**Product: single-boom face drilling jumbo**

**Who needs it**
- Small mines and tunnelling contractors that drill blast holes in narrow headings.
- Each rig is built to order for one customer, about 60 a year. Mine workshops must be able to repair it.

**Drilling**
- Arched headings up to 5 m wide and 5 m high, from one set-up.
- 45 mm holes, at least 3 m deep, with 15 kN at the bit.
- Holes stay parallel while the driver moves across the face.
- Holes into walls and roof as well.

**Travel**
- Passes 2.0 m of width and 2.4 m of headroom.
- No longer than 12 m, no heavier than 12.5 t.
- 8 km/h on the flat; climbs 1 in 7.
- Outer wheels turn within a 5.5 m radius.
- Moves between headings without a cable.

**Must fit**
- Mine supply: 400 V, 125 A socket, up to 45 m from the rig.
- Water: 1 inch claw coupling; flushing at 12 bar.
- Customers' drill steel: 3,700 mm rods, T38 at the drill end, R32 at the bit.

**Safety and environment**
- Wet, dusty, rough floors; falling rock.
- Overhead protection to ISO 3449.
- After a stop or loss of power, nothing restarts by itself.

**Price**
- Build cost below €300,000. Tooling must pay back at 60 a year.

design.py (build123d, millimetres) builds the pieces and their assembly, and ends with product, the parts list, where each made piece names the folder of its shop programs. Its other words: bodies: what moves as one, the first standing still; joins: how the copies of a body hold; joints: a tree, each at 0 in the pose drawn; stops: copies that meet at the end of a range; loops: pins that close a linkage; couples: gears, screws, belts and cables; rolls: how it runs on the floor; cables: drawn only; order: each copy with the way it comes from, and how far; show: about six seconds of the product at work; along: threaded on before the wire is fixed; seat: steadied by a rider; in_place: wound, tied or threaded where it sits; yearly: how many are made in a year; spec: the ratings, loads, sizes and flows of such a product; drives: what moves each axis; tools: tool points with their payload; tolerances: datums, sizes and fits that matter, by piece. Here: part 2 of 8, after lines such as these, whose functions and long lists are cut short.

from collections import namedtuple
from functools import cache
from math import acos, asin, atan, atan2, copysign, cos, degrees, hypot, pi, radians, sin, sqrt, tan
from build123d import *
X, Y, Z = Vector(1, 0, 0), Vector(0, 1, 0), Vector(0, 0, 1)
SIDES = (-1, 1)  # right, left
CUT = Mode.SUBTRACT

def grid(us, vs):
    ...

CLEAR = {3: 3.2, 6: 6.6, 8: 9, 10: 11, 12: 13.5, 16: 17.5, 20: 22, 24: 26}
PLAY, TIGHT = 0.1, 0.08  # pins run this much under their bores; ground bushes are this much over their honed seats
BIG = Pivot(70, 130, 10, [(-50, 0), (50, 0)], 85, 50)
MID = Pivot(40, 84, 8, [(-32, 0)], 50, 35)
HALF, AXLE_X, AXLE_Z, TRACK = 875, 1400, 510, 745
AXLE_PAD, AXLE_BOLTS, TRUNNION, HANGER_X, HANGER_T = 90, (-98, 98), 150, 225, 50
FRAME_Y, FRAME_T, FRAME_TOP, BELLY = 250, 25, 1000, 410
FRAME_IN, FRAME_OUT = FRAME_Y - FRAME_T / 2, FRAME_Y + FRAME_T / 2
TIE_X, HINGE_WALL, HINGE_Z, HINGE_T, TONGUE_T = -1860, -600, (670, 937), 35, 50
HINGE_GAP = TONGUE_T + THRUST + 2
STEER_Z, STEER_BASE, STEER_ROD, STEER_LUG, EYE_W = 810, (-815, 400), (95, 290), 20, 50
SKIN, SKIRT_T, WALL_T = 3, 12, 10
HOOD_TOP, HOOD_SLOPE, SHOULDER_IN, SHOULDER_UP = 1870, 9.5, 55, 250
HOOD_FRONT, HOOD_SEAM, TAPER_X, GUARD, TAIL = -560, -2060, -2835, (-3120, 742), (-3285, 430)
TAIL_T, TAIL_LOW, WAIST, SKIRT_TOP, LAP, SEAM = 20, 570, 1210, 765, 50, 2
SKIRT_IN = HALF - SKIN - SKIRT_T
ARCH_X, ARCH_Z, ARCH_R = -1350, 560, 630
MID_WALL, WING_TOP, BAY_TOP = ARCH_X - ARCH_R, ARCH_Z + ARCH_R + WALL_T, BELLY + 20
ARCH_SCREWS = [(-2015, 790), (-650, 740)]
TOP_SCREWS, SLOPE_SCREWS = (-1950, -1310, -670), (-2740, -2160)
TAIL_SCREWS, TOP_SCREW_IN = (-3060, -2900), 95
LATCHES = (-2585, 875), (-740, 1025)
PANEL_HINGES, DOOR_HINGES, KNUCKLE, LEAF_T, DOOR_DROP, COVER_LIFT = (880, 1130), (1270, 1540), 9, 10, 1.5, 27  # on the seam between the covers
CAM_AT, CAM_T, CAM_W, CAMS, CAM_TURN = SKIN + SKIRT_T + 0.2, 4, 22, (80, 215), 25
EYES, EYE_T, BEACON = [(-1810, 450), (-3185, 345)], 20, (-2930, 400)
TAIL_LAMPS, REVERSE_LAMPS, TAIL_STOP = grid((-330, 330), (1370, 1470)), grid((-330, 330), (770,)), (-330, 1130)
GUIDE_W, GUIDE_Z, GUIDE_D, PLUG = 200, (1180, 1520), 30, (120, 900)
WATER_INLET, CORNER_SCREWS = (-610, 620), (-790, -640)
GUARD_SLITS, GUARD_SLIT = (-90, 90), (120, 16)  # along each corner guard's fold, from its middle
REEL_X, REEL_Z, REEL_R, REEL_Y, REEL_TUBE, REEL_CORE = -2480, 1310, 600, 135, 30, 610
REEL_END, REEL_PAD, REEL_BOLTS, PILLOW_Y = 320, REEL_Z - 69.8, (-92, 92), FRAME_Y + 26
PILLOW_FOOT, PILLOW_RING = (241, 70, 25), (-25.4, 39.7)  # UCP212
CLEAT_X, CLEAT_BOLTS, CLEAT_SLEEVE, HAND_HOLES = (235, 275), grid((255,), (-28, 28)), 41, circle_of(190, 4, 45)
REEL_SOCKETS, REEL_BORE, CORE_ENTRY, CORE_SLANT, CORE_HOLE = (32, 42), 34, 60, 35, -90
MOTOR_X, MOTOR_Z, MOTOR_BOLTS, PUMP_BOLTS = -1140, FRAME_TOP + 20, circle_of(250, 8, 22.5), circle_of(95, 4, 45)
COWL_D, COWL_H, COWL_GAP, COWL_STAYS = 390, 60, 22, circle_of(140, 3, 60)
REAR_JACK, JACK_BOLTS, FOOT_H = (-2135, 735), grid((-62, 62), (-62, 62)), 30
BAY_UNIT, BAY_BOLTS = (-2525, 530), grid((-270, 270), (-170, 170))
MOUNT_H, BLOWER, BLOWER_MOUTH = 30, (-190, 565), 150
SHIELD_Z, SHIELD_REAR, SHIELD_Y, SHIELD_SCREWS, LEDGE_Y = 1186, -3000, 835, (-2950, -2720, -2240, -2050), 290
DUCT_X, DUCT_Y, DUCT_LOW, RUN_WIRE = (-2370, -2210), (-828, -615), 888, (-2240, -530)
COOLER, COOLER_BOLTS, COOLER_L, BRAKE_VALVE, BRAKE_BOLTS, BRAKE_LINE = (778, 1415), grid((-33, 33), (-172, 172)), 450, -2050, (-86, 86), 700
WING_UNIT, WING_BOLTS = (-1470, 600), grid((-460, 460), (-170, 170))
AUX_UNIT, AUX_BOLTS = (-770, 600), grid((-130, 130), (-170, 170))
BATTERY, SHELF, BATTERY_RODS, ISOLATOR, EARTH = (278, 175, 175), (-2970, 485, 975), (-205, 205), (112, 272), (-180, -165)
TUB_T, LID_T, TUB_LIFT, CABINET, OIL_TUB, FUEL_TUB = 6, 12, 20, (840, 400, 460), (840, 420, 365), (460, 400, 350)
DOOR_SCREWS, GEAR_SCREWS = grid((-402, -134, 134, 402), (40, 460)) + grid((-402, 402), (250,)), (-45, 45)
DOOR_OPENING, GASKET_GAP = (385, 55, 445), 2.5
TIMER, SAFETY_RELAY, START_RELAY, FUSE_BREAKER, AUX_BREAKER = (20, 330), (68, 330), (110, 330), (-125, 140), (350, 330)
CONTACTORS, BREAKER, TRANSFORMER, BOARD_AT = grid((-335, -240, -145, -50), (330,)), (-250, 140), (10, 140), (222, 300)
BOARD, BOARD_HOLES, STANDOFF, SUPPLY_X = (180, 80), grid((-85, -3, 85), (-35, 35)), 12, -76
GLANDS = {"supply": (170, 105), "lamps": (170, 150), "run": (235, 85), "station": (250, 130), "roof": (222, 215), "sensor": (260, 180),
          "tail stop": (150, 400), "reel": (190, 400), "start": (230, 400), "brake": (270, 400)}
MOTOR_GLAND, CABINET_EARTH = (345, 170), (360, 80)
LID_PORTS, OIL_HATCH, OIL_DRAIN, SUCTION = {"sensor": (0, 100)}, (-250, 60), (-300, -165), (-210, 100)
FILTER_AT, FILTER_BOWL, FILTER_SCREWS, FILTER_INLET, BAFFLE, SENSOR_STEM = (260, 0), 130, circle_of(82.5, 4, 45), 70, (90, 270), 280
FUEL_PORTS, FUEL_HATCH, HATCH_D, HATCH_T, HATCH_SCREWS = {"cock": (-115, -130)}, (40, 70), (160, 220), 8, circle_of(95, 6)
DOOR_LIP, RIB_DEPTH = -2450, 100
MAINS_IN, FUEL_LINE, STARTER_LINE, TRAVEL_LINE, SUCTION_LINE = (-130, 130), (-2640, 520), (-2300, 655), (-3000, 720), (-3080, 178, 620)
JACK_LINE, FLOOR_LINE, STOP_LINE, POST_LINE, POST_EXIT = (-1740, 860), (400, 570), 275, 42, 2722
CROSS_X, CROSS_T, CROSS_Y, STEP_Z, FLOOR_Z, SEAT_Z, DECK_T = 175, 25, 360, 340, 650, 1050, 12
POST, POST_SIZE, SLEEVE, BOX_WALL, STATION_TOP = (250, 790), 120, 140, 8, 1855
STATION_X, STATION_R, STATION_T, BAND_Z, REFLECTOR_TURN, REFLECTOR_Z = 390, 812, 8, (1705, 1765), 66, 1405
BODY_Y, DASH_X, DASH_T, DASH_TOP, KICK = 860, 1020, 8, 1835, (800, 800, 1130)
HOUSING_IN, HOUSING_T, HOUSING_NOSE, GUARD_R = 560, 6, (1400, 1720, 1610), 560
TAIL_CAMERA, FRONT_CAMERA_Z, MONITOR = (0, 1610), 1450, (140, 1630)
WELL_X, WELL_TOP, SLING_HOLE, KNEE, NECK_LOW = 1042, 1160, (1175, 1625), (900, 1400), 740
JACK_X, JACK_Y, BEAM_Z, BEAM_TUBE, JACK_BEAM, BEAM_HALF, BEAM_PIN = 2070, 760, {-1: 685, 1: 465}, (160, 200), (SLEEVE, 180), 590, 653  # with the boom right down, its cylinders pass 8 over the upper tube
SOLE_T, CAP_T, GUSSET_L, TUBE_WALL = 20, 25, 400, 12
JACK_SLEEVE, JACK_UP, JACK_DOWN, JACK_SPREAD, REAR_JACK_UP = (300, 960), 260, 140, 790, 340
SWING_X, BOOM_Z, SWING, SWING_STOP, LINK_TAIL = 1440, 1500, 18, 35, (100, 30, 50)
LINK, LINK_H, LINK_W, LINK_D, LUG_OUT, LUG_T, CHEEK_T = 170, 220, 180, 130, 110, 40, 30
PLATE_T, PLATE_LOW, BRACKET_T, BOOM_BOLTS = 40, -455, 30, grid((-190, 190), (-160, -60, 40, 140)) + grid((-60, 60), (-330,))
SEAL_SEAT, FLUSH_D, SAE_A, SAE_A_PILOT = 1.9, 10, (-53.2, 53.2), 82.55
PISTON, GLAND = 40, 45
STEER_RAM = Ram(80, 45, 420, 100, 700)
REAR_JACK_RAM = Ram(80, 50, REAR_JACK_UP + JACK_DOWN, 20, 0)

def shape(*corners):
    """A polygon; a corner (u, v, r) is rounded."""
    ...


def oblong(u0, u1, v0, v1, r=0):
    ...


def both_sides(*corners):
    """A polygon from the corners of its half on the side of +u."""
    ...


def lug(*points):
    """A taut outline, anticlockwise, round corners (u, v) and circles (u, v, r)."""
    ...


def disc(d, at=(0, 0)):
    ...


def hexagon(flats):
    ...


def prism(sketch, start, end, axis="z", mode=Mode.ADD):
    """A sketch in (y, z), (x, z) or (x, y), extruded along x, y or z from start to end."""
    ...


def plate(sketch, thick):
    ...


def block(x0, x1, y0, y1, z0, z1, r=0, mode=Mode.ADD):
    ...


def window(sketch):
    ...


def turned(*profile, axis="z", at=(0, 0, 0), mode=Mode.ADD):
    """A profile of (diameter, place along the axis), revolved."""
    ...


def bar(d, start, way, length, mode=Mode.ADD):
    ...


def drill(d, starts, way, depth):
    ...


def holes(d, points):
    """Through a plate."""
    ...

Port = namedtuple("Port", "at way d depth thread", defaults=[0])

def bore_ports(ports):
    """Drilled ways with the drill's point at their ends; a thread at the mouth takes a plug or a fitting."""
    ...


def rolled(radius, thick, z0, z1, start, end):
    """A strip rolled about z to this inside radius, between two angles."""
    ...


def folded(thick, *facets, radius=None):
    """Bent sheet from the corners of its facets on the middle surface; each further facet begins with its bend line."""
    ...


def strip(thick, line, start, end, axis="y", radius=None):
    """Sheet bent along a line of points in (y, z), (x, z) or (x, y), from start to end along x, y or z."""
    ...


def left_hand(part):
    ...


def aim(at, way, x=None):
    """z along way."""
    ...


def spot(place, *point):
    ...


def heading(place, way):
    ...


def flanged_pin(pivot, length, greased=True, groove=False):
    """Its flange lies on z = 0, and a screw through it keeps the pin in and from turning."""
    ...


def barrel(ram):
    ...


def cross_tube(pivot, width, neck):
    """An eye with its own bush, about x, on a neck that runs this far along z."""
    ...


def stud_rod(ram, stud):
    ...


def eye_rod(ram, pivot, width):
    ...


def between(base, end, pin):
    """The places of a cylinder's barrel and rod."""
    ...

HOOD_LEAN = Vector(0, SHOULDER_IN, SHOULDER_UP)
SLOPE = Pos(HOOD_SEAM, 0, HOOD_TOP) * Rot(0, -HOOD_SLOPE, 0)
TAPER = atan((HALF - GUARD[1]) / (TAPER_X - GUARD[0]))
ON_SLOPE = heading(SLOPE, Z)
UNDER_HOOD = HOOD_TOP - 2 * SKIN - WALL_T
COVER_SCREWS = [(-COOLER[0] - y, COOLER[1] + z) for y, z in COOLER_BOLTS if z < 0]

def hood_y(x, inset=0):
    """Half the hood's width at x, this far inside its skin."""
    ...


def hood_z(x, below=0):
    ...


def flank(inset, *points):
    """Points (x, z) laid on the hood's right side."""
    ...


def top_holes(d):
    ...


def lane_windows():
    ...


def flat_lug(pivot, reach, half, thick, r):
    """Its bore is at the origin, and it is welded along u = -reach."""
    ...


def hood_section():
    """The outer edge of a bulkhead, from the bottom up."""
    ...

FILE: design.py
@cache
def make_mid_bulkhead():
    with BuildPart() as p:
        plate(shape((FRAME_OUT, BELLY), *hood_section(), (FRAME_OUT, UNDER_HOOD)), WALL_T)
        window(oblong(330, 720, 1270, 1760, 50))
        window(oblong(300, 440, 700, 1100, 50))
        holes(8, [(COOLER[0] + y, COOLER[1] + z) for y, z in COOLER_BOLTS])  # for the oil cooler or the engine's cover
    return p.part


@cache
def make_front_bulkhead():
    with BuildPart() as p:
        plate(both_sides((FRAME_OUT, FRAME_TOP + 2), (FRAME_OUT, 880), (470, 880, 20), (470, 740, 20), (FRAME_OUT, 740), (FRAME_OUT, BELLY), *hood_section()), WALL_T)
        for z in range(1350, 1700, 60):  # air for the motor
            window(oblong(-200, 200, z, z + 24, 10))
    return p.part


@cache
def make_wheel_arch():
    with BuildPart() as p:
        for r, mode in ((ARCH_R, Mode.ADD), (ARCH_R - 4, CUT)):
            prism(lug((0, 0, r), (-r, BELLY - ARCH_Z), (r, BELLY - ARCH_Z)), 0, SKIRT_IN - 480, mode=mode)
    return p.part


@cache
def make_wing_deck():
    (x, z), turn = LATCHES[1], radians(CAM_TURN)
    swing = (WING_TOP - z) * tan(turn) + CAM_W / 2 / cos(turn)
    with BuildPart() as p:
        plate(oblong(MID_WALL, HOOD_FRONT - WALL_T, 300, SKIRT_IN), WALL_T)
        window(oblong(x - swing, x + CAM_W / 2 + 0.1, SKIRT_IN - 10, HALF))  # its ends stop the long cam
        for (u, v), pattern in ((WING_UNIT, WING_BOLTS), (AUX_UNIT, AUX_BOLTS)):
            holes(10, [(u + x, v + y) for x, y in pattern])
        holes(50, [(WING_UNIT[0] + OIL_DRAIN[0], WING_UNIT[1] + OIL_DRAIN[1])])
    return p.part


def arch_opening():
    return lug((ARCH_X, ARCH_Z, ARCH_R - 6), (ARCH_X - ARCH_R + 6, 0), (ARCH_X + ARCH_R - 6, 0))


@cache
def make_right_skirt():
    inset, top = SKIN + SKIRT_T / 2, SKIRT_TOP + LAP
    kink, end = TAPER_X + inset * tan(TAPER / 2), GUARD[0] + 8
    with BuildPart() as p:
        folded(SKIRT_T, flank(inset, (kink, 450), (-2740, BELLY - 5), (-1880, BELLY - 5), (-1880, top), (-2620, top), (kink, top + 50)),
               flank(inset, (kink, 450), (kink, top + 50), (end, top + 120), (end, 600)))
        prism(arch_opening(), -HALF, -SKIRT_IN, "y", CUT)
        drill(10, [(x, -HALF, z) for x, z in ARCH_SCREWS[:1]], Y, 20)
    return p.part


@cache
def make_left_skirt():
    return left_hand(make_right_skirt())


@cache
def make_arch_skirt():
    x, z = LATCHES[1]
    with BuildPart() as p:  # its tongue behind the panel carries the latch
        plate(shape((-800, BELLY), (HOOD_FRONT, BELLY), (HOOD_FRONT, SKIRT_TOP), (x + 50, SKIRT_TOP, 20), (x + 50, z + 40, 20), (-800, z + 40, 20)), SKIRT_T)
        window(arch_opening())
        holes(16, [(x, z)])
        holes(10, ARCH_SCREWS[1:])
        holes(24, [WATER_INLET])
    return p.part


@cache
def make_tail_plate():
    half, top = hood_y(TAIL[0], SKIRT_T), hood_z(TAIL[0] + TAIL_T, 2 * SKIN)
    with BuildPart() as p:
        plate(both_sides((half, TAIL_LOW), (half, top - SHOULDER_UP - 5), (half - SHOULDER_IN - 2, top)), TAIL_T)
        window(oblong(5 - GUIDE_W, GUIDE_W - 5, GUIDE_Z[0] + 5, GUIDE_Z[1] + 40, 85))  # the guide's bar stands 10 proud of its edge
        holes(10, TAIL_LAMPS + REVERSE_LAMPS + [TAIL_STOP, PLUG, TAIL_CAMERA])
    return p.part


@cache
def make_right_guard():
    front, rear = GUARD[0] + 1, TAIL[0] - 6
    crease = flank(SKIRT_T / 2, *[(x, hood_z(x) - SHOULDER_UP) for x in (front, rear)])
    with BuildPart() as p:
        folded(SKIRT_T, flank(SKIRT_T / 2, (rear, TAIL_LOW), (front, 595)) + crease, crease + [point + HOOD_LEAN for point in reversed(crease)])
        fold, (long, wide) = crease[1] - crease[0], GUARD_SLIT
        for facet in (-Z, HOOD_LEAN):  # each half of a slit is square to its own facet
            with BuildSketch(Plane((crease[0] + crease[1]) / 2, x_dir=fold, z_dir=fold.cross(facet))), Locations(*grid(GUARD_SLITS, (wide / 8,))):
                Rectangle(long, 0.75 * wide)
            extrude(amount=SKIRT_T, both=True, mode=CUT)
    return p.part


@cache
def make_left_guard():
    return left_hand(make_right_guard())


def hood_top(thick, below, inset, rear):
    """The level front of the hood's top and its sloping, tapered tail."""
    below += thick / 2
    kink = HOOD_SEAM + below * tan(radians(HOOD_SLOPE / 2))
    edge = lambda x, s: (x, s * (hood_y(x) - inset), hood_z(x, below))
    stations = [TAPER_X, *rear]
    folded(thick, [edge(kink, -1), edge(HOOD_FRONT, -1), edge(HOOD_FRONT, 1), edge(kink, 1)],
           [edge(kink, -1), edge(kink, 1), *[edge(x, 1) for x in stations], *[edge(x, -1) for x in reversed(stations)]])


def slope_window(sketch):
    extrude(sketch.moved(SLOPE), amount=30, both=True, mode=CUT)


@cache
def make_hood_frame():
    with BuildPart() as p:
        hood_top(WALL_T, 2 * SKIN, SHOULDER_IN + 26, (GUARD[0], TAIL[0] + TAIL_T + 0.7))
        prism(oblong(-1740, -630, -730, 730, 50), UNDER_HOOD, HOOD_TOP, mode=CUT)
        prism(oblong(REEL_X, REEL_X + REEL_R + 20, -190, 190, 30), REEL_Z, HOOD_TOP, mode=CUT)  # the reel is lifted in
        slope_window(shape((-70, -730, 50), (-70, 730, 50), (-780, 730, 50), (-780, 260, 20), (-1060, 260, 50), (-1060, -260, 50), (-780, -260, 20), (-780, -730, 50)))
        top_holes(10)
        drill(10, [(*BEACON, hood_z(BEACON[0]))], -ON_SLOPE, 20)
    return p.part


@cache
def make_hood_rib():
    with BuildPart() as p:  # takes a lifting eye's pull to the two bulkheads
        plate(oblong(MID_WALL, HOOD_FRONT - WALL_T, UNDER_HOOD - RIB_DEPTH, UNDER_HOOD), EYE_T)
    return p.part


@cache
def make_hood_strip():
    y = HALF - TOP_SCREW_IN
    with BuildPart() as p:  # packs the hood's top up, so that the front door's flange slides under it
        plate(oblong(HOOD_SEAM + 20, HOOD_FRONT, y - 25, y + 13), SKIN)
        holes(CLEAR[10], grid(TOP_SCREWS, (y,)))
    return p.part


@cache
def make_bay_wall():
    y = -FRAME_OUT - 3
    with BuildPart() as p:  # keeps the engine's heat from the reel
        strip(6, [(y, FRAME_TOP - 40), (y, SHIELD_Z - 3), (-LEDGE_Y - 18, SHIELD_Z - 3)], SHIELD_REAR, MID_WALL - WALL_T, "x")
        drill(8, [(x, -LEDGE_Y, SHIELD_Z) for x in SHIELD_SCREWS], -Z, 6)
    return p.part


@cache
def make_engine_cover():
    z, front, inner, outer = SHIELD_Z + SKIN / 2, MID_WALL - WALL_T - SKIN / 2, 15 - LEDGE_Y, -SHIELD_Y + SKIN / 2
    tab, end = (-COOLER[0] - 50, -COOLER[0] + 50), HOOD_SEAM - 20
    top = [(SHIELD_REAR, inner), (SHIELD_REAR, -hood_y(SHIELD_REAR, 40)), (TAPER_X, outer + 12), (TAPER_X, outer), (end, outer), (end, tab[0]), (front, tab[0]), (front, tab[1]),
           (front - 15, tab[1]), (front - 15, inner)]
    with BuildPart() as p:  # between the engine and the slip ring; the hot air leaves under it, down at the tail
        folded(SKIN, [(x, y, z) for x, y in top],
               [(end, outer, z), (TAPER_X, outer, z), (TAPER_X, outer, z - 175), (end, outer, z - 175)],
               [(front, tab[1], z), (front, tab[0], z), (front, tab[0], z + 72), (front, tab[1], z + 72)])
        block(DUCT_X[0] + SKIN, DUCT_X[1] - SKIN, DUCT_Y[0] + 12, DUCT_Y[1] - SKIN, SHIELD_Z, SHIELD_Z + SKIN, 10, CUT)
        drill(CLEAR[8], [(x, -LEDGE_Y, SHIELD_Z) for x in SHIELD_SCREWS], Z, SKIN)
        drill(22, [(*RUN_WIRE, SHIELD_Z)], Z, SKIN)
        drill(CLEAR[8], [(MID_WALL - WALL_T, y, z) for y, z in COVER_SCREWS], -X, SKIN)
    return p.part


@cache
def make_intake_duct():
    rear, front, low = DUCT_X[0] + SKIN / 2, DUCT_X[1] - SKIN, DUCT_LOW + SKIN
    right, left = (y - s * SKIN / 2 for y, s in zip(DUCT_Y, SIDES))
    with BuildPart() as p:  # leads cool air from over the cover to the blower
        strip(SKIN, [(front, right), (rear, right), (rear, left), (front, left)], low, SHIELD_Z, "z")
        prism(shape((front, low), (front, low + 5), (front - 5, low)), *DUCT_Y, "y", CUT)
        drill(180, [(DUCT_X[0], BLOWER[0] - BAY_UNIT[1], BAY_TOP + BLOWER[1])], X, SKIN)
    return p.part


@cache
def make_duct_floor():
    front, low = DUCT_X[1] - SKIN / 2, DUCT_LOW + SKIN / 2
    with BuildPart() as p:
        strip(SKIN, [(front, SHIELD_Z), (front, low), (DUCT_X[0], low)], *DUCT_Y)
    return p.part


@cache
def make_lifting_eye():
    with BuildPart() as p:
        plate(lug((0, 45, 50), (-70, 0), (70, 0)), EYE_T)
        holes(40, [(0, 48)])
    return p.part


@cache
def make_cable_guide():
    with BuildPart() as p:
        with BuildLine() as line:
            FilletPolyline(*guide_line(), radius=90)
        sweep(disc(GUIDE_D).moved(aim(line.line @ 0, line.line % 0)), line.line)
    return p.part


def guide_line():
    low, high = GUIDE_Z
    return [(-GUIDE_W, high, 0), (-GUIDE_W, low, 0), (GUIDE_W, low, 0), (GUIDE_W, high, 0)]


@cache
def make_reel_pad():
    with BuildPart() as p:
        plate(oblong(-130, 130, FRAME_Y - 45, REEL_END + 5), 20)
        holes(16, grid(REEL_BOLTS, (PILLOW_Y,)))
    return p.part


@cache
def make_reel_bracket():
    with BuildPart() as p:
        plate(lug((0, 0, 72), (-72, REEL_PAD - 20 - REEL_Z), (72, REEL_PAD - 20 - REEL_Z)), 15)
        holes(84, [(0, 0)])
        holes(12, grid(SAE_A, (0,)))
    return p.part


# ---------------------------------------------------------------- hood


def waist_line():
    """The seam between doors and lower panels rises over the wheel."""
    return [(ARCH_X - 345, WAIST, 200), (ARCH_X - 150, WAIST + 90, 350), (ARCH_X + 150, WAIST + 90, 350), (ARCH_X + 345, WAIST, 200)]


def door(front, rear, hinged=False):
    """Side, leaning shoulder and top flange; that of a hinged door is short, and slides under the hood's top."""
    crease = flank(SKIN / 2, *[(x, hood_z(x, 1.5 * SKIN) - SHOULDER_UP) for x in (front, rear)])
    top = [point + HOOD_LEAN * (1 - hinged * DOOR_DROP / SHOULDER_UP) for point in crease]
    folded(SKIN, flank(SKIN / 2, (rear, WAIST + SEAM), (front, WAIST + SEAM)) + crease, crease + top[::-1], top + [point + Y * (21 if hinged else 65) for point in top[::-1]])
    if not hinged:
        top_holes(CLEAR[10])


def knuckle_notches(levels):
    """Room for the hinges in the seam, also while the cover is lifted to put it on."""
    for z in levels:
        prism(oblong(HOOD_SEAM - KNUCKLE - 2, HOOD_SEAM + KNUCKLE + 2, z - COVER_LIFT - 1, z + 2 * LEAF_T + 1), -HALF, SKIN - HALF, "y", CUT)


@cache
def make_right_front_door():
    with BuildPart() as p:
        door(HOOD_FRONT, HOOD_SEAM + SEAM, hinged=True)
        knuckle_notches(DOOR_HINGES)
        hump = shape((HOOD_SEAM, WAIST - 50), (HOOD_SEAM, WAIST), *waist_line(), (HOOD_FRONT + 9, WAIST), (HOOD_FRONT + 9, WAIST - 50))
        prism(hump.moved(Pos(0, SEAM)), -HALF, SKIN - HALF, "y", CUT)
        drill(CLEAR[6], [spot(corner_place(-1), x, 0, 1) for x in CORNER_SCREWS], -heading(corner_place(-1), Z), 10)
    return p.part


@cache
def make_left_front_door():
    return left_hand(make_right_front_door())


@cache
def make_right_rear_door():
    with BuildPart() as p:
        door(HOOD_SEAM - SEAM, TAPER_X + SEAM)
        knuckle_notches(DOOR_HINGES)
    return p.part


@cache
def make_left_rear_door():
    with BuildPart() as p:
        add(left_hand(make_right_rear_door()))
        for z in range(COOLER[1] - 135, COOLER[1] + 135, 40):  # air for the oil cooler
            prism(oblong(MID_WALL - COOLER_L, HOOD_SEAM - 40, z, z + 26, 10), HALF - SKIN, HALF, "y", CUT)
    return p.part


@cache
def make_door_lip():
    with BuildPart() as p:  # hooks a door's lower edge behind the panel
        plate(shape((-60, 50), (-60, -5, 5), (-45, -20, 5), (45, -20, 5), (60, -5, 5), (60, 50)), SKIN)
    return p.part


@cache
def make_right_tail_door():
    with BuildPart() as p:
        door(TAPER_X - 0.5, GUARD[0] + 6)  # a seam where the side begins to taper
    return p.part


@cache
def make_left_tail_door():
    return left_hand(make_right_tail_door())


@cache
def make_right_panel():
    kink, end, front, top = TAPER_X + SKIN / 2 * tan(TAPER / 2), GUARD[0] + 6, HOOD_SEAM - SEAM, WAIST - SEAM
    with BuildPart() as p:
        folded(SKIN, flank(SKIN / 2, (kink, SKIRT_TOP + 50), (-2620, SKIRT_TOP), (front, SKIRT_TOP), (front, top), (kink, top)),
               flank(SKIN / 2, (kink, SKIRT_TOP + 50), (kink, top), (end, top), (end, SKIRT_TOP + 120)), radius=12)
        knuckle_notches(PANEL_HINGES)
        drill(CLEAR[16], [(LATCHES[0][0], -HALF, LATCHES[0][1])], Y, SKIN)
    return p.part


@cache
def make_left_panel():
    return left_hand(make_right_panel())


@cache
def make_arch_panel():
    rear = HOOD_SEAM + SEAM
    with BuildPart() as p:
        plate(shape((rear, SKIRT_TOP), (ARCH_X, SKIRT_TOP), (ARCH_X, SKIRT_TOP - LAP), (HOOD_FRONT, SKIRT_TOP - LAP), (HOOD_FRONT, WAIST - SEAM),
                    *[(x, z - SEAM, r) for x, z, r in reversed(waist_line())], (rear, WAIST - SEAM)), SKIN)
        window(arch_opening())
        for z in PANEL_HINGES:
            window(oblong(HOOD_SEAM, HOOD_SEAM + KNUCKLE + 2, z - 1, z + 2 * LEAF_T + 1))
        holes(CLEAR[10], ARCH_SCREWS)
        holes(CLEAR[16], [LATCHES[1]])
    return p.part


@cache
def make_hood_top():
    with BuildPart() as p:
        hood_top(SKIN, 0, SHOULDER_IN + 12, (GUARD[0] + 6,))
        slope_window(oblong(-1030, -80, -230, 230, 40))
        drill(250, [(MOTOR_X, 0, HOOD_TOP)], -Z, SKIN)
        for s in SIDES:
            block(EYES[0][0] - 80, EYES[0][0] + 80, s * EYES[0][1] - 20, s * EYES[0][1] + 20, UNDER_HOOD, HOOD_TOP, 10, CUT)
        top_holes(CLEAR[10])
        drill(70, [(*BEACON, hood_z(BEACON[0]))], -ON_SLOPE, 20)
    return p.part


@cache
def make_cowl_collar():
    with BuildPart() as p:
        rolled(COWL_D / 2 - SKIN, SKIN, 0, COWL_H, 0.25, 359.75)
    return p.part


@cache
def make_cowl_stay():
    with BuildPart() as p:
        bar(25, (0, 0, 0), Z, COWL_H + COWL_GAP + 63)
    return p.part


@cache
def make_cowl_lid():
    with BuildPart() as p:  # open toward +z, as it comes off the mandrel
        turned((0, 0), (COWL_D - 10, 0, 35), (COWL_D - 10, 65), (COWL_D - 14, 65), (COWL_D - 14, 2, 33), (0, 2))
    return p.part


def corner_place(side):
    """The middle of the front door's shoulder; z looks outward."""
    out = Vector(0, side * SHOULDER_UP, SHOULDER_IN).normalized()
    middle = Vector(0, side * (HALF - SKIN / 2 - SHOULDER_IN / 2), HOOD_TOP - 1.5 * SKIN - SHOULDER_UP / 2)
    return aim(middle + out * (SKIN / 2), out, X)


@cache
def make_corner_plate():
    with BuildPart() as p:
        plate(shape((-760, -85, 10), (-600, -85, 10), (-600, 85, 10), (-880, 85, 10)), 6)
        holes(6, grid(CORNER_SCREWS, (0,)))
    return p.part


@cache
def make_latch():
    with BuildPart() as p:
        block(-55, 55, -50, 50, 0, 8, 10)
        block(-42, 42, -37, 37, 3, 8, 6, CUT)
        bar(16, (0, 0, 0), -Z, SKIN + SKIRT_T)
        Hole(6.05)
    return p.part


@cache
def make_latch_handle():
    with BuildPart() as p:
        block(-12, 12, -34, 34, 3.05, 7, 4)
        bar(12, (0, 0, 4), -Z, 4 + CAM_AT)
        block(-4, 4, -4, 4, 0.2 - CAM_AT - CAM_T, -CAM_AT)
        drill(6, [(0, 0, 0.2 - CAM_AT - CAM_T)], Z, 9)
    return p.part


def latch_cam(reach):
    with BuildPart() as p:  # its square fits the latch's spindle
        plate(lug((0, 0, CAM_W / 2), (0, reach - CAM_W / 2, CAM_W / 2)), CAM_T)
        window(oblong(-4.1, 4.1, -4.1, 4.1))
    return p.part


@cache
def make_short_cam():
    return latch_cam(CAMS[0])


@cache
def make_long_cam():
    return latch_cam(CAMS[1])


@cache
def make_door_catch():
    back, low, tip = CAM_AT + CAM_T + 0.2 - HALF, WAIST + SEAM + 3, LATCHES[1][1] + CAMS[1] + 10
    with BuildPart() as p:  # the long cam turns in between it and the door
        plate(shape((SKIN - HALF, tip), (back, tip), (back, low), (back + 14, low, 5), (back + 14, tip + 25, 10), (SKIN - HALF, tip + 40)), LEAF_T)
    return p.part


def hinge_arm(inside, depth, reach):
    """An eye about the origin; x runs along the hood, and y into it."""
    plate(lug((0, 0, KNUCKLE), (KNUCKLE, depth), (-KNUCKLE, depth)), LEAF_T)
    plate(oblong(0, reach, inside, depth), LEAF_T)


@cache
def make_hinge_bracket():
    with BuildPart() as p:
        hinge_arm(2 * SKIN, 32, MID_WALL - WALL_T - HOOD_SEAM)
        holes(8, [(0, 0)])
    return p.part


@cache
def make_hinge_leaf():
    with BuildPart() as p:
        hinge_arm(SKIN, 20, 60)
        holes(8.2, [(0, 0)])
    return p.part


def hinge_place(side, z, way):
    """x along the hood, forward (1) or back (-1), and y into it."""
    return aim((HOOD_SEAM, side * HALF, z + LEAF_T / 2), Z * (-side * way), X * way)


HINGES = [(s, z, way) for s in SIDES for levels, way in ((PANEL_HINGES, -1), (DOOR_HINGES, 1)) for z in levels]
LATCH_PLACES = [aim((x, s * HALF, z), Y * s, -X * s) for s in SIDES for x, z in LATCHES]

# ---------------------------------------------------------------- cable reel

REEL = aim((REEL_X, 0, REEL_Z), -Y, X)
REEL_ENDS = [aim((REEL_X, s * (REEL_END + 20), REEL_Z), Y * s, X) for s in SIDES]


def reel_ports():
    """The cable's cores enter the shaft's bore at a slant, so that they bend to no less than three diameters."""
    way = Vector(-sin(radians(CORE_SLANT)), 0, cos(radians(CORE_SLANT)))
    return [Port((0, 0, REEL_END), -Z, REEL_BORE, REEL_END - CORE_ENTRY), Port(Z * CORE_ENTRY - way * 90, way, 30, 90)]


@cache
def make_reel_shaft():
    shoulder = PILLOW_Y + PILLOW_RING[0]
    with BuildPart() as p:  # the cable's cores pass through its bore to the slip ring
        turned((0, -REEL_END), (58, -REEL_END), (60.02, 1 - REEL_END), (60.02, -shoulder), (70, -shoulder), (70, shoulder), (60.02, shoulder), (60.02, REEL_END - 1), (58, REEL_END), (0, REEL_END))
        for s, d in zip(SIDES, REEL_SOCKETS):  # keyed sockets for the motor and the slip ring
            floor = s * (REEL_END - 50)
            turned((0, s * REEL_END), (d, s * REEL_END), (d, floor), (d - 0.4, floor), (0, floor - s * 0.3 * d), mode=CUT)
            block(0, d / 2 + 3.3, -5.05, 5.05, *sorted((s * REEL_END, s * (REEL_END - 42))), mode=CUT)
        bore_ports(reel_ports())
    return p.part


@cache
def make_reel_cheek():
    rim = REEL_R - REEL_TUBE
    with BuildPart() as p:
        with BuildSketch():
            Circle(rim)
            Circle(rim - 15, mode=CUT)
            Circle(455)
            Circle(430, mode=CUT)
            Circle(REEL_CORE / 2 + 15)
            with PolarLocations((rim + REEL_CORE / 2) / 2, 12):
                Rectangle(rim - REEL_CORE / 2 - 10, 26)
        extrude(amount=4, both=True)
        holes(70.4, [(0, 0)])
        holes(110, HAND_HOLES)
        holes(CLEAR[8], CLEAT_BOLTS)
    return p.part


@cache
def make_reel_rim():
    with BuildPart() as p:
        with BuildSketch(Plane.XZ), Locations((REEL_R - REEL_TUBE / 2, 0)):
            Circle(REEL_TUBE / 2)
            Circle(REEL_TUBE / 2 - 3, mode=CUT)
        revolve(axis=Axis.Z)
    return p.part


@cache
def make_reel_drum():
    with BuildPart() as p:
        rolled(REEL_CORE / 2 - 5, 5, 4 - REEL_Y, REEL_Y - 4, 180.2, 539.8)
        drill(CLEAT_SLEEVE + 1, [(REEL_CORE / 2 - 20, 0, CORE_HOLE)], X, 30)
    return p.part


@cache
def make_cable_cleat():
    foot, top = 4 - REEL_Y, CORE_HOLE + 28
    with BuildPart() as p:  # grips the cable's sheath inside the drum, and its rubber sleeve lines the drum's hole
        block(*CLEAT_X, -36, 36, foot, top, 4)
        bar(CLEAT_SLEEVE, (CLEAT_X[1], 0, CORE_HOLE), X, REEL_CORE / 2 - 2 - CLEAT_X[1])
        for x, y in CLEAT_BOLTS:  # the screws of its cap
            bar(13, (x, y, top), Z, 8)
        drill(37, [(CLEAT_X[0], 0, CORE_HOLE)], X, REEL_CORE / 2)
        drill(8, [(x, y, foot) for x, y in CLEAT_BOLTS], Z, 20)
    return p.part


@cache
def make_trailing_cable():
    with BuildPart() as p:
        turned((REEL_CORE, -129.5), (1040, -129.5, 18), (1040, 129.5, 18), (REEL_CORE, 129.5))
        for k in range(-3, 3):
            turned((1042, 37 * k + 8), (1020, 37 * k + 18.5), (1042, 37 * k + 29), mode=CUT)
    return p.part


@cache
def make_reel_bearing():
    low, (length, width, high) = REEL_PAD - REEL_Z, PILLOW_FOOT
    with BuildPart() as p:
        plate(lug((0, 0, 68), (-68, low), (68, low)), 44)
        block(-length / 2, length / 2, low, low + high, -width / 2, width / 2)
        turned((0, -30), (80.2, -30), (80.2, -12.1), (95.2, -12.1), (95.2, 12.1), (80.2, 12.1), (80.2, 30), (0, 30), mode=CUT)
        drill(20, [(x, low, 0) for x in REEL_BOLTS], Y, high)
    return p.part


@cache
def make_reel_bearing_ring():
    short, long = PILLOW_RING
    with BuildPart() as p:  # its long side, with the set screws, looks outward
        turned((60, short), (80, short), (80, -12), (95, -12), (95, 12), (80, 12), (80, long), (60, long))
    return p.part


def shaft_case(d, length, shaft):
    """A motor's case with an SAE A two-bolt flange on z = 0, and its shaft's collar inside."""
    with BuildPart() as p:
        prism(lug((SAE_A[1], 0, 14), (0, 0, 44), (SAE_A[0], 0, 14), (0, 0, 44)), 0, 14)
        bar(SAE_A_PILOT, (0, 0, 0), -Z, 6)
        turned((0, 0), (d, 0), (d, length, 6), (0, length))
        turned((0, -6), (shaft + PLAY, -6), (shaft + PLAY, 19.9), (shaft + 15, 19.9), (shaft + 15, 50.1), (0, 50.1), mode=CUT)
        holes(CLEAR[12], grid(SAE_A, (0,)))
    return p.part


def keyed_shaft(d, length, key, key_length):
    with BuildPart() as p:
        turned((0, -length), (d, -length), (d, 20), (d + 14, 20), (d + 14, 50), (0, 50))
        block(0, d / 2 + 3, -key / 2, key / 2, -length, key_length - length)
    return p.part


@cache
def make_reel_motor():
    return shaft_case(82, 190, 32)


@cache
def make_reel_motor_shaft():
    return keyed_shaft(31.95, 60, 10, 36)


@cache
def make_slip_ring():
    with BuildPart() as p:
        add(shaft_case(82, 120, REEL_SOCKETS[1]))
        turned((0, 110), (200, 110, 15), (200, 330, 15), (0, 330))
        block(-45, 45, -40, 40, 330, 390, 10)  # the geared limit switch, which counts the reel's turns
    return p.part


@cache
def make_slip_ring_shaft():
    with BuildPart() as p:  # hollow for the cores
        add(keyed_shaft(REEL_SOCKETS[1] - 0.05, 60, 10, 36))
        drill(30, [(0, 0, -60)], Z, 100)
    return p.part


# ---------------------------------------------------------------- power units, tanks and cabinet

BAYS = [Pos(BAY_UNIT[0], s * BAY_UNIT[1], BAY_TOP) for s in SIDES]
WINGS = [Pos(WING_UNIT[0], s * WING_UNIT[1], WING_TOP) for s in SIDES]
AUXES = [Pos(AUX_UNIT[0], s * AUX_UNIT[1], WING_TOP) for s in SIDES]
CABINET_BACK = WINGS[0] * aim((0, CABINET[1] / 2 - TUB_T, 0), -Y, X)
TANK_LID, FUEL_LID = WINGS[1] * Pos(0, 0, TUB_LIFT + OIL_TUB[2] + LID_T), BAYS[1] * Pos(0, 0, TUB_LIFT + FUEL_TUB[2] + LID_T)
CRANK = (-380, 0, 290)
HATCHES = [FUEL_LID * Pos(*FUEL_HATCH), TANK_LID * Pos(*OIL_HATCH)]
SWITCHGEAR = [*CONTACTORS, BREAKER, TRANSFORMER, TIMER, FUSE_BREAKER, AUX_BREAKER, SAFETY_RELAY, START_RELAY]
CABINET_DOOR = WINGS[0] * aim((0, -CABINET[1] / 2 - GASKET_GAP - SKIN, 0), -Y, X)
BIG_GLANDS = [CABINET_BACK * aim((*MOTOR_GLAND, -TUB_T), -Z), *[WINGS[0] * Rot(0, 0, a) * aim((CABINET[0] / 2 + 6, *MAINS_IN), X) for a in (180, 0)]]
COOLER_PLACE = aim((MID_WALL - WALL_T, *COOLER), -X, -Y)

@cache
def make_diesel():
    with BuildPart() as p:
        prism(both_sides((100, 30), (135, 170, 30), (135, 400, 30), (90, 450)), -310, 330, "x")
        for x in (-270, 270):
            block(x - 25, x + 25, -195, 195, MOUNT_H, MOUNT_H + 20)
        for x in (-195, -65, 65, 195):  # finned barrels and rocker covers
            turned((0, 440), *[(d, 450 + 30 * k + dz) for k in range(6) for d, dz in ((104, 0), (104, 15), (126, 15), (126, 30))], (0, 630), at=(x, 0, 0))
            block(x - 55, x + 55, -80, 80, 630, 740, 25)
        turned((0, CRANK[0]), (300, CRANK[0]), (400, -340), (400, -305), (0, -305), axis="x", at=(0, 0, CRANK[2]))
        bar(170, (330, 0, CRANK[2]), X, 35)
        bar(220, (-230, *BLOWER), X, 230 + BLOWER_MOUTH - 1)  # blower
        block(-230, BLOWER_MOUTH - 10, -120, -45, 470, 620)  # and its duct to the barrels
        bar(70, (-230, 110, 660), X, 460)  # manifold
        bar(140, (-230, 135, 575), X, 460)  # lagged catalyser and silencer
        bar(110, (-230, 165, 260), X, 230)  # starter
        bar(130, (70, -180, 300), X, 160)  # alternator
        drill(CLEAR[10], [(x, y, MOUNT_H) for x, y in BAY_BOLTS], Z, 20)
        drill(12, [(CRANK[0], y, CRANK[2] + z) for y, z in PUMP_BOLTS], X, 25)
    return p.part


@cache
def make_engine_mount():
    with BuildPart() as p:
        turned((0, -18), (10, -18), (10, 0), (50, 0), (50, MOUNT_H), (10, MOUNT_H), (10, MOUNT_H - 18), (0, MOUNT_H - 18))
    return p.part


@cache
def make_oil_cooler():
    with BuildPart() as p:
        block(-52, 52, -190, 190, 0, 12, 8)
        block(-52, 38, -150, 150, 12, COOLER_L, 6)
        turned((0, 38), (290, 38), (290, 85), (120, 95), (120, 128, 10), (0, 128), axis="x", at=(0, 0, COOLER_L / 2 + 6))  # fan
        holes(CLEAR[8], COOLER_BOLTS)
    return p.part


@cache
def make_brake_valve():
    with BuildPart() as p:
        block(-100, 100, -60, 60, 0, 12, 10)
        block(-70, 70, -60, 60, 12, 100, 4)
        turned((0, 100), (40, 100), (40, 120), (110, 135, 25), (110, 280, 50), (0, 280), at=(-15, 0, 0))  # accumulator
        bar(36, (48, -35, 100), Z, 19)  # solenoid
        holes(CLEAR[8], grid(BRAKE_BOLTS, (0,)))
    return p.part


def flanged_pump(*stages):
    """SAE flange on z = 0, stages of (width, length) above it."""
    with BuildPart() as p:
        block(-88, 88, -88, 88, 0, 20, 18)
        z = 20
        for width, length in stages:
            block(-width / 2, width / 2, -50, 50, z, z + length - 8, 15)
            bar(90, (0, 0, z), Z, length)
            z += length
        holes(CLEAR[12], PUMP_BOLTS)
    return p.part


@cache
def make_travel_pump():
    return flanged_pump((170, 130), (110, 50))


@cache
def make_main_motor():
    with BuildPart() as p:
        turned((0, -30), (270, -30), (270, 0), (550, 0), (550, 22), (400, 22), (410, 90), (410, 630), (470, 630), (470, 810, 50), (0, 810))
        with Locations((0, 0, 360)), PolarLocations(215, 24):
            Box(40, 8, 520)
        block(-70, 70, -290, -190, 300, 520, 15)
        holes(CLEAR[16], MOTOR_BOLTS)
        drill(12, [(x, y, -30) for x, y in PUMP_BOLTS], Z, 25)
    return p.part


@cache
def make_drilling_pumps():
    return flanged_pump((200, 190), (140, 80), (110, 55))


def tub_end(size, over=LID_T):
    """Closes a tub at x = 0, and stands on a foot toward +x."""
    _, width, height = size
    strip(6, [(3, TUB_LIFT + height + over), (3, 3), (65, 3)], -width / 2 - 8, width / 2 + 8)
    drill(CLEAR[10], [(40, y, 0) for y in (-170, 170)], Z, 6)


def tub(size):
    length, width, height = size
    y, low, high = (width - TUB_T) / 2, TUB_LIFT + TUB_T / 2, TUB_LIFT + height
    strip(TUB_T, [(-y, high), (-y, low), (y, low), (y, high)], -length / 2, length / 2, "x")


def tub_lid(size, ports, hatch):
    with BuildPart() as p:
        plate(oblong(-size[0] / 2, size[0] / 2, -size[1] / 2 - 8, size[1] / 2 + 8), LID_T)
        holes(24, ports.values())
        holes(HATCH_D[0], [hatch])  # a hand goes in to clean the tank
        holes(8, [(hatch[0] + x, hatch[1] + y) for x, y in HATCH_SCREWS])
    return p.part


def hatch_ring(bore, thick):
    with BuildPart() as p:
        plate(disc(HATCH_D[1]), thick)
        holes(bore, [(0, 0)])
        holes(CLEAR[8], HATCH_SCREWS)
    return p.part


@cache
def make_hatch_gasket():
    return hatch_ring(HATCH_D[0], SKIN)


@cache
def make_hatch_cover():
    return hatch_ring(50, HATCH_T)


@cache
def make_drain_valve():
    return screw_in(26, 18, 16, TUB_T)


@cache
def make_oil_tank():
    with BuildPart() as p:
        tub(OIL_TUB)
        drill(64, [(SUCTION[0], -OIL_TUB[1] / 2, SUCTION[1])], Y, TUB_T)
        drill(16, [(*OIL_DRAIN, TUB_LIFT)], Z, TUB_T)
    return p.part


@cache
def make_suction_spigot():
    with BuildPart() as p:  # 237 l/min pass at 1.3 m/s; the hose is clipped behind its bead
        turned((63, 0), (85, 0), (85, 6), (69, 6), (69, 42), (72, 42), (72, 46), (68, 50), (63, 50))
    return p.part


@cache
def make_tank_end():
    with BuildPart() as p:
        tub_end(OIL_TUB)
    return p.part


@cache
def make_oil_tank_lid():
    with BuildPart() as p:
        add(tub_lid(OIL_TUB, LID_PORTS, OIL_HATCH))
        holes(FILTER_BOWL + 2, [FILTER_AT])
        holes(10, [(FILTER_AT[0] + x, FILTER_AT[1] + y) for x, y in FILTER_SCREWS])
    return p.part


@cache
def make_tank_baffle():
    half, floor = OIL_TUB[1] / 2 - TUB_T, TUB_LIFT + TUB_T
    with BuildPart() as p:  # the return oil rises over it and sheds its air before it reaches the suction; its corners let the tank drain
        plate(both_sides((half - 35, floor), (half, floor + 35), (half, BAFFLE[1])), TUB_T)
    return p.part


@cache
def make_fuel_tank():
    with BuildPart() as p:
        tub(FUEL_TUB)
        drill(16, [(0, 0, TUB_LIFT)], Z, TUB_T)
    return p.part


@cache
def make_fuel_tank_end():
    with BuildPart() as p:
        tub_end(FUEL_TUB)
    return p.part


@cache
def make_fuel_tank_lid():
    return tub_lid(FUEL_TUB, FUEL_PORTS, FUEL_HATCH)


@cache
def make_fuel_cock():
    with BuildPart() as p:
        add(screw_in(34, 40))
        bar(10, (0, 0, 0), -Z, FUEL_TUB[2] - 10)
    return p.part


def screw_in(d, height, stud=24, length=12):
    with BuildPart() as p:
        turned((0, -length), (stud, -length), (stud, 0), (d, 0), (d, height, min(d / 4, height / 2)), (0, height))
    return p.part


@cache
def make_return_filter():
    with BuildPart() as p:  # flange, head, bowl, and a down pipe that ends 60 over the tank's floor
        turned((70, -310), (76, -310), (76, -240), (FILTER_BOWL, -230), (FILTER_BOWL, 0), (195, 0), (195, 14), (140, 14), (140, 130, 15), (0, 130), (0, -230), (70, -230))
        bar(76, (0, 0, FILTER_INLET), X, 90)
        holes(CLEAR[10], FILTER_SCREWS)
    return p.part


@cache
def make_oil_sensor():
    with BuildPart() as p:  # its float switches 100 over the suction bore, and the probe at its tip stays in the oil
        add(screw_in(40, 60))
        bar(10, (0, 0, 0), -Z, SENSOR_STEM)
        bar(21, (0, 0, -140), -Z, 40)
    return p.part


@cache
def make_filler():
    with BuildPart() as p:
        turned((50, 0), (56, 0), (56, 30), (80, 30), (80, 55, 8), (0, 55), (0, 40), (50, 40))
    return p.part


@cache
def make_cabinet():
    length, width, height = CABINET
    y, low, high = (width - TUB_T) / 2, TUB_LIFT + TUB_T / 2, TUB_LIFT + height - TUB_T / 2
    with BuildPart() as p:
        strip(TUB_T, [(-width / 2, high), (y, high), (y, low), (-width / 2, low)], -length / 2, length / 2, "x")
        gear_screws, pillars = [(x, z + dz) for x, z in SWITCHGEAR for dz in GEAR_SCREWS], [(BOARD_AT[0] + x, BOARD_AT[1] + z) for x, z in BOARD_HOLES]
        for d, points in ((6, gear_screws), (3, pillars), (10, [CABINET_EARTH]), (20, GLANDS.values()), (50.5, [MOTOR_GLAND])):
            drill(d, [(x, width / 2, z) for x, z in points], -Y, TUB_T)
    return p.part


@cache
def make_cabinet_end():
    with BuildPart() as p:
        tub_end(CABINET, 6)
        drill(50.5, [(0, *MAINS_IN)], X, 6)
    return p.part


def gland(thread, flats, height, stud, bore, cables=((0, 0),)):
    with BuildPart() as p:
        prism(hexagon(flats), 0, height / 4)
        turned((0, -stud), (thread, -stud), (thread, 0), (flats - 1, 0), (flats - 1, height, flats / 6), (0, height))
        holes(bore, cables)
    return p.part


@cache
def make_small_gland():
    return gland(20, 24, 20, 8, 14.2)


@cache
def make_large_gland():
    return gland(50, 58, 40, 14, 37.2)


@cache
def make_twin_gland():
    return gland(50, 58, 40, 14, 12.2, grid((-10, 10), (0,)))


@cache
def make_gland_nut():
    with BuildPart() as p:
        prism(hexagon(58), 0, 6)
        Hole(25)
    return p.part


@cache
def make_earth_stud():
    return screw_in(22, 25, 10, 20)


def door_plate(half, low, high, thick, screw, opening=True):
    plate(oblong(-half, half, low, high), thick)
    if opening:
        window(oblong(-DOOR_OPENING[0], *DOOR_OPENING, 10))
    holes(screw, DOOR_SCREWS)


@cache
def make_door_frame():
    with BuildPart() as p:
        door_plate(CABINET[0] / 2, TUB_LIFT + TUB_T, TUB_LIFT + CABINET[2] - TUB_T, 8, 8)
    return p.part


@cache
def make_door_gasket():
    with BuildPart() as p:  # the door squeezes it by a sixth
        door_plate(CABINET[0] / 2 - 3, TUB_LIFT + TUB_T, TUB_LIFT + CABINET[2] - TUB_T, SKIN, CLEAR[8])
    return p.part


@cache
def make_cabinet_door():
    with BuildPart() as p:
        door_plate(CABINET[0] / 2 - 3, TUB_LIFT, TUB_LIFT + CABINET[2], SKIN, CLEAR[8], opening=False)
        holes(CLEAR[16], [BREAKER])
    return p.part


@cache
def make_breaker_handle():
    with BuildPart() as p:
        block(-35, 35, -35, 35, 0, 14, 8)
        block(-9, 9, -55, 25, 14, 36, 6)
        bar(16, (0, 0, 0), -Z, 16)
        bar(8, (0, 0, 0), -Z, SKIN + GASKET_GAP + CABINET[1] - TUB_T - 122.5)
    return p.part


def switchgear(width, depth):
    with BuildPart() as p:
        block(-width / 2, width / 2, -58, 58, 0, 10)
        block(-width / 2, width / 2, -34, 34, 10, depth, 4)
        block(-width / 4, width / 4, -15, 15, depth, depth + 12, 4)
        holes(CLEAR[6], grid((0,), GEAR_SCREWS))
    return p.part


@cache
def make_contactor():
    return switchgear(90, 125)


@cache
def make_main_breaker():
    return switchgear(200, 110)


@cache
def make_transformer():
    return switchgear(220, 190)


@cache
def make_starter_timer():
    return switchgear(40, 90)


@cache
def make_safety_relay():
    return switchgear(45, 110)


@cache
def make_start_relay():
    return switchgear(30, 70)


@cache
def make_transformer_breaker():
    return switchgear(44, 80)


@cache
def make_auxiliary_breaker():
    return switchgear(54, 80)


@cache
def make_relay_board():
    with BuildPart() as p:
        block(-BOARD[0] / 2, BOARD[0] / 2, -BOARD[1] / 2, BOARD[1] / 2, 0, 1.6)
        holes(CLEAR[3], BOARD_HOLES)
        holes(2.7, [(SUPPLY_X, -9.75)])  # the fuse holder's peg
    return p.part


@cache
def make_board_pillar():
    with BuildPart() as p:
        prism(hexagon(5.5), 0, STANDOFF)
        bar(3, (0, 0, 0), -Z, TUB_T)
        drill(3, [(0, 0, STANDOFF)], -Z, 8)
    return p.part


def base_unit():
    block(-150, 150, -190, 190, 0, 12, 12)
    holes(CLEAR[10], AUX_BOLTS)


@cache
def make_water_booster():
    with BuildPart() as p:
        base_unit()
        turned((0, 12), (170, 12), (170, 70), (130, 70), (130, 330), (160, 330), (160, 360), (180, 360), (180, 600, 20), (0, 600), at=(0, -80, 0))
        turned((0, 12), (140, 12), (140, 60), (120, 60), (120, 440), (140, 440), (140, 490, 20), (0, 490), at=(0, 100, 0))
    return p.part


@cache
def make_compressor():
    with BuildPart() as p:
        base_unit()
        block(-90, 90, -110, 110, 12, 200, 30)
        bar(170, (0, -190, 100), Y, 90)
        for y in (-55, 55):
            turned((0, 200), *[(d, 200 + 30 * k + dz) for k in range(5) for d, dz in ((75, 0), (75, 15), (104, 15), (104, 30))], (0, 350), at=(0, y, 0))
    return p.part


@cache
def make_battery():
    with BuildPart() as p:
        block(-BATTERY[0] / 2, BATTERY[0] / 2, -BATTERY[1] / 2, BATTERY[1] / 2, 0, BATTERY[2], 6)
        for x in (-110, 110):
            bar(18, (x, 55, BATTERY[2]), Z, 18)
    return p.part


@cache
def make_isolator():
    with BuildPart() as p:
        add(screw_in(64, 200, 10, 15))
        block(-8, 8, -30, 30, 200, 225, 4)
    return p.part


@cache
def make_battery_clamp():
    with BuildPart() as p:
        plate(oblong(-25, 25, BATTERY_RODS[0] - 15, BATTERY_RODS[1] + 15, 6), 10)
        holes(CLEAR[8], grid((0,), BATTERY_RODS))
    return p.part


# ---------------------------------------------------------------- lamps and fittings


@cache
def make_lamp():
    with BuildPart() as p:
        turned((0, -20), (10, -20), (10, 0), (40, 0), (40, 10), (130, 30, 15), (130, 70), (0, 70))
    return p.part


@cache
def make_lamp_lens():
    with BuildPart() as p:
        turned((0, 70), (122, 70), (122, 84, 10), (0, 84))
    return p.part


@cache
def make_tail_lamp():
    return screw_in(70, 28, 10, 10)


@cache
def make_beacon():
    return screw_in(64, 90, 10, 10)


@cache
def make_stop_button():
    with BuildPart() as p:
        turned((0, -10), (10, -10), (10, 0), (64, 0), (64, 30), (26, 30), (26, 42), (48, 42), (48, 56, 8), (0, 56))
    return p.part


@cache
def make_camera():
    with BuildPart() as p:  # its ball is set to look 30 degrees down
        add(screw_in(70, 26, 10, 10))
        turned((0, 26), (52, 26), (52, 56, 24), (0, 56))
    return p.part


@cache
def make_mains_plug():
    with BuildPart() as p:
        turned((0, -10), (10, -10), (10, 0), (40, 0), (40, 30), (0, 30))
        turned((0, -110), (90, -110), (90, 40), (50, 110), (0, 110), axis="y", at=(0, 0, 60))
    return p.part


@cache
def make_water_inlet():
    with BuildPart() as p:
        turned((0, -12), (24, -12), (24, 0), (56, 0), (56, 22), (30, 22), (30, 10), (0, 10))
    return p.part


@cache
def make_rear_jack_barrel():
    top = REAR_JACK_RAM.foot + PISTON + REAR_JACK_RAM.stroke + GLAND
    with BuildPart() as p:
        barrel(REAR_JACK_RAM)
        block(-80, 80, -80, 80, top - 20, top, 14)
        drill(REAR_JACK_RAM.rod + PLAY, [(0, 0, top)], -Z, 20)
        holes(CLEAR[12], JACK_BOLTS)
    return p.part


@cache
def make_rear_jack_rod():
    return stud_rod(REAR_JACK_RAM._replace(closed=REAR_JACK_TOP - FOOT_H - REAR_JACK_UP), 24)


REAR_JACK_TOP = BAY_TOP + REAR_JACK_RAM.foot + PISTON + REAR_JACK_RAM.stroke + GLAND


@cache
def make_jack_foot():
    with BuildPart() as p:
        turned((24, 0), (146, 0), (150, 2), (150, 14), (90, FOOT_H), (24, FOOT_H))
    return p.part


@cache
def make_steering_barrel():
    with BuildPart() as p:
        barrel(STEER_RAM)
        cross_tube(MID, EYE_W - 1, STEER_RAM.foot - 20)
    return p.part


@cache
def make_steering_rod():
    return eye_rod(STEER_RAM, MID, EYE_W - 1)


@cache
def make_steering_pin():
    return flanged_pin(MID, EYE_W + 2 * STEER_LUG)


@cache
def make_hinge_pin():
    return flanged_pin(BIG, HINGE_GAP + 2 * HINGE_T, groove=True)


HINGE_PINS = [aim((0, 0, z + s * (HINGE_GAP / 2 + HINGE_T)), Z * s, X) for z, s in zip(HINGE_Z, SIDES)]
HINGE_BUSHES = [aim((0, 0, z + s * (HINGE_GAP / 2 - 0.5 - BIG.long)), Z * s) for z, s in zip(HINGE_Z, SIDES)]
STEER_PLACES = [between((STEER_BASE[0], s * STEER_BASE[1], STEER_Z), (STEER_ROD[0], s * STEER_ROD[1], STEER_Z), Z) for s in SIDES]
STEER_PINS = ([aim((STEER_BASE[0], s * STEER_BASE[1], STEER_Z - EYE_W / 2 - STEER_LUG), -Z, Y * s) for s in SIDES]
              + [aim((STEER_ROD[0], s * STEER_ROD[1], STEER_Z - EYE_W / 2 - STEER_LUG), -Z, -X) for s in SIDES])


# ---------------------------------------------------------------- front frame and station

CROSS_FACE, FLOOR_TOP, SEAT_TOP = CROSS_X + CROSS_T, FLOOR_Z + DECK_T, SEAT_Z + DECK_T
BOOM_PLATE_X = SWING_X - LUG_OUT - PLATE_T
AXLE_SEAT = AXLE_Z + AXLE_PAD + 40
DASH = aim((DASH_X - DASH_T / 2, 0, 0), -X, -Y)  # the face toward the driver; x to his right, y up
POSTS = [(POST[0], s * POST[1]) for s in SIDES]
REFLECTOR = Rot(0, 0, REFLECTOR_TURN) * aim((-STATION_R - STATION_T, 0, REFLECTOR_Z), -X, Y)  # from the middle of the station
CAMERAS = [aim((TAIL[0], *TAIL_CAMERA), -X), *[aim((HOUSING_NOSE[1], s * (BODY_Y + HOUSING_IN) / 2, FRONT_CAMERA_Z), X) for s in SIDES]]


@cache
def make_front_side():
    nose, seat = JACK_X - BEAM_TUBE[0] / 2, BOOM_PLATE_X - BRACKET_T
    with BuildPart() as p:
        plate(shape((CROSS_FACE, 380), (AXLE_X - 135, 380), (AXLE_X - 135, AXLE_SEAT), (AXLE_X + 135, AXLE_SEAT), (AXLE_X + 135, 380), (nose, 380), (nose, BEAM_Z[-1] + BEAM_TUBE[1] / 2 - 10),
                    (seat + 200, 880, 150), (seat + 30, 1030), (seat, 1030), (seat, 1690), (DASH_X + 90, 1690, 40), (DASH_X + 15, KNEE[1], 600),
                    (KICK[0] + 15, KNEE[0], 100), (KICK[0] + 15, FLOOR_Z), (CROSS_FACE, FLOOR_Z)), FRAME_T)
        holes(90, [FLOOR_LINE])
        holes(50, [SLING_HOLE])  # the rig is slung here and at the two eyes over the rear axle
    return p.part


@cache
def make_neck_web():
    with BuildPart() as p:  # carries the boom bracket on down between the sides, past their neck
        plate(oblong(-FRAME_IN, FRAME_IN, NECK_LOW, BOOM_Z - 470), BRACKET_T)
    return p.part


@cache
def make_front_belly_plate():
    with BuildPart() as p:
        plate(oblong(AXLE_X + 280, JACK_X - BEAM_TUBE[0] / 2 - 20, -FRAME_IN, FRAME_IN), FRAME_T)
    return p.part


@cache
def make_cross_plate():
    with BuildPart() as p:
        plate(both_sides((70, AXLE_Z + 75, 50), (70, STEP_Z), (CROSS_Y, STEP_Z), (CROSS_Y, SEAT_Z)), CROSS_T)
        lane_windows()
    return p.part


@cache
def make_hinge_tongue():
    with BuildPart() as p:
        plate(lug((0, 0, 95), (CROSS_X, -200), (CROSS_X, 200)), TONGUE_T)
        holes(BIG.bush, [(0, 0)])
    return p.part


@cache
def make_hinge_gusset():
    with BuildPart() as p:  # takes the upper tongue's push down to the frame
        plate(shape((CROSS_FACE, FLOOR_TOP), (CROSS_FACE + GUSSET_L, FLOOR_TOP), (CROSS_FACE + GUSSET_L, FLOOR_TOP + 25, 15), (CROSS_FACE + 90, SEAT_Z), (CROSS_FACE, SEAT_Z)), FRAME_T)
    return p.part


@cache
def make_front_steering_lug():
    return flat_lug(MID, CROSS_X - STEER_ROD[0], 65, STEER_LUG, 48)
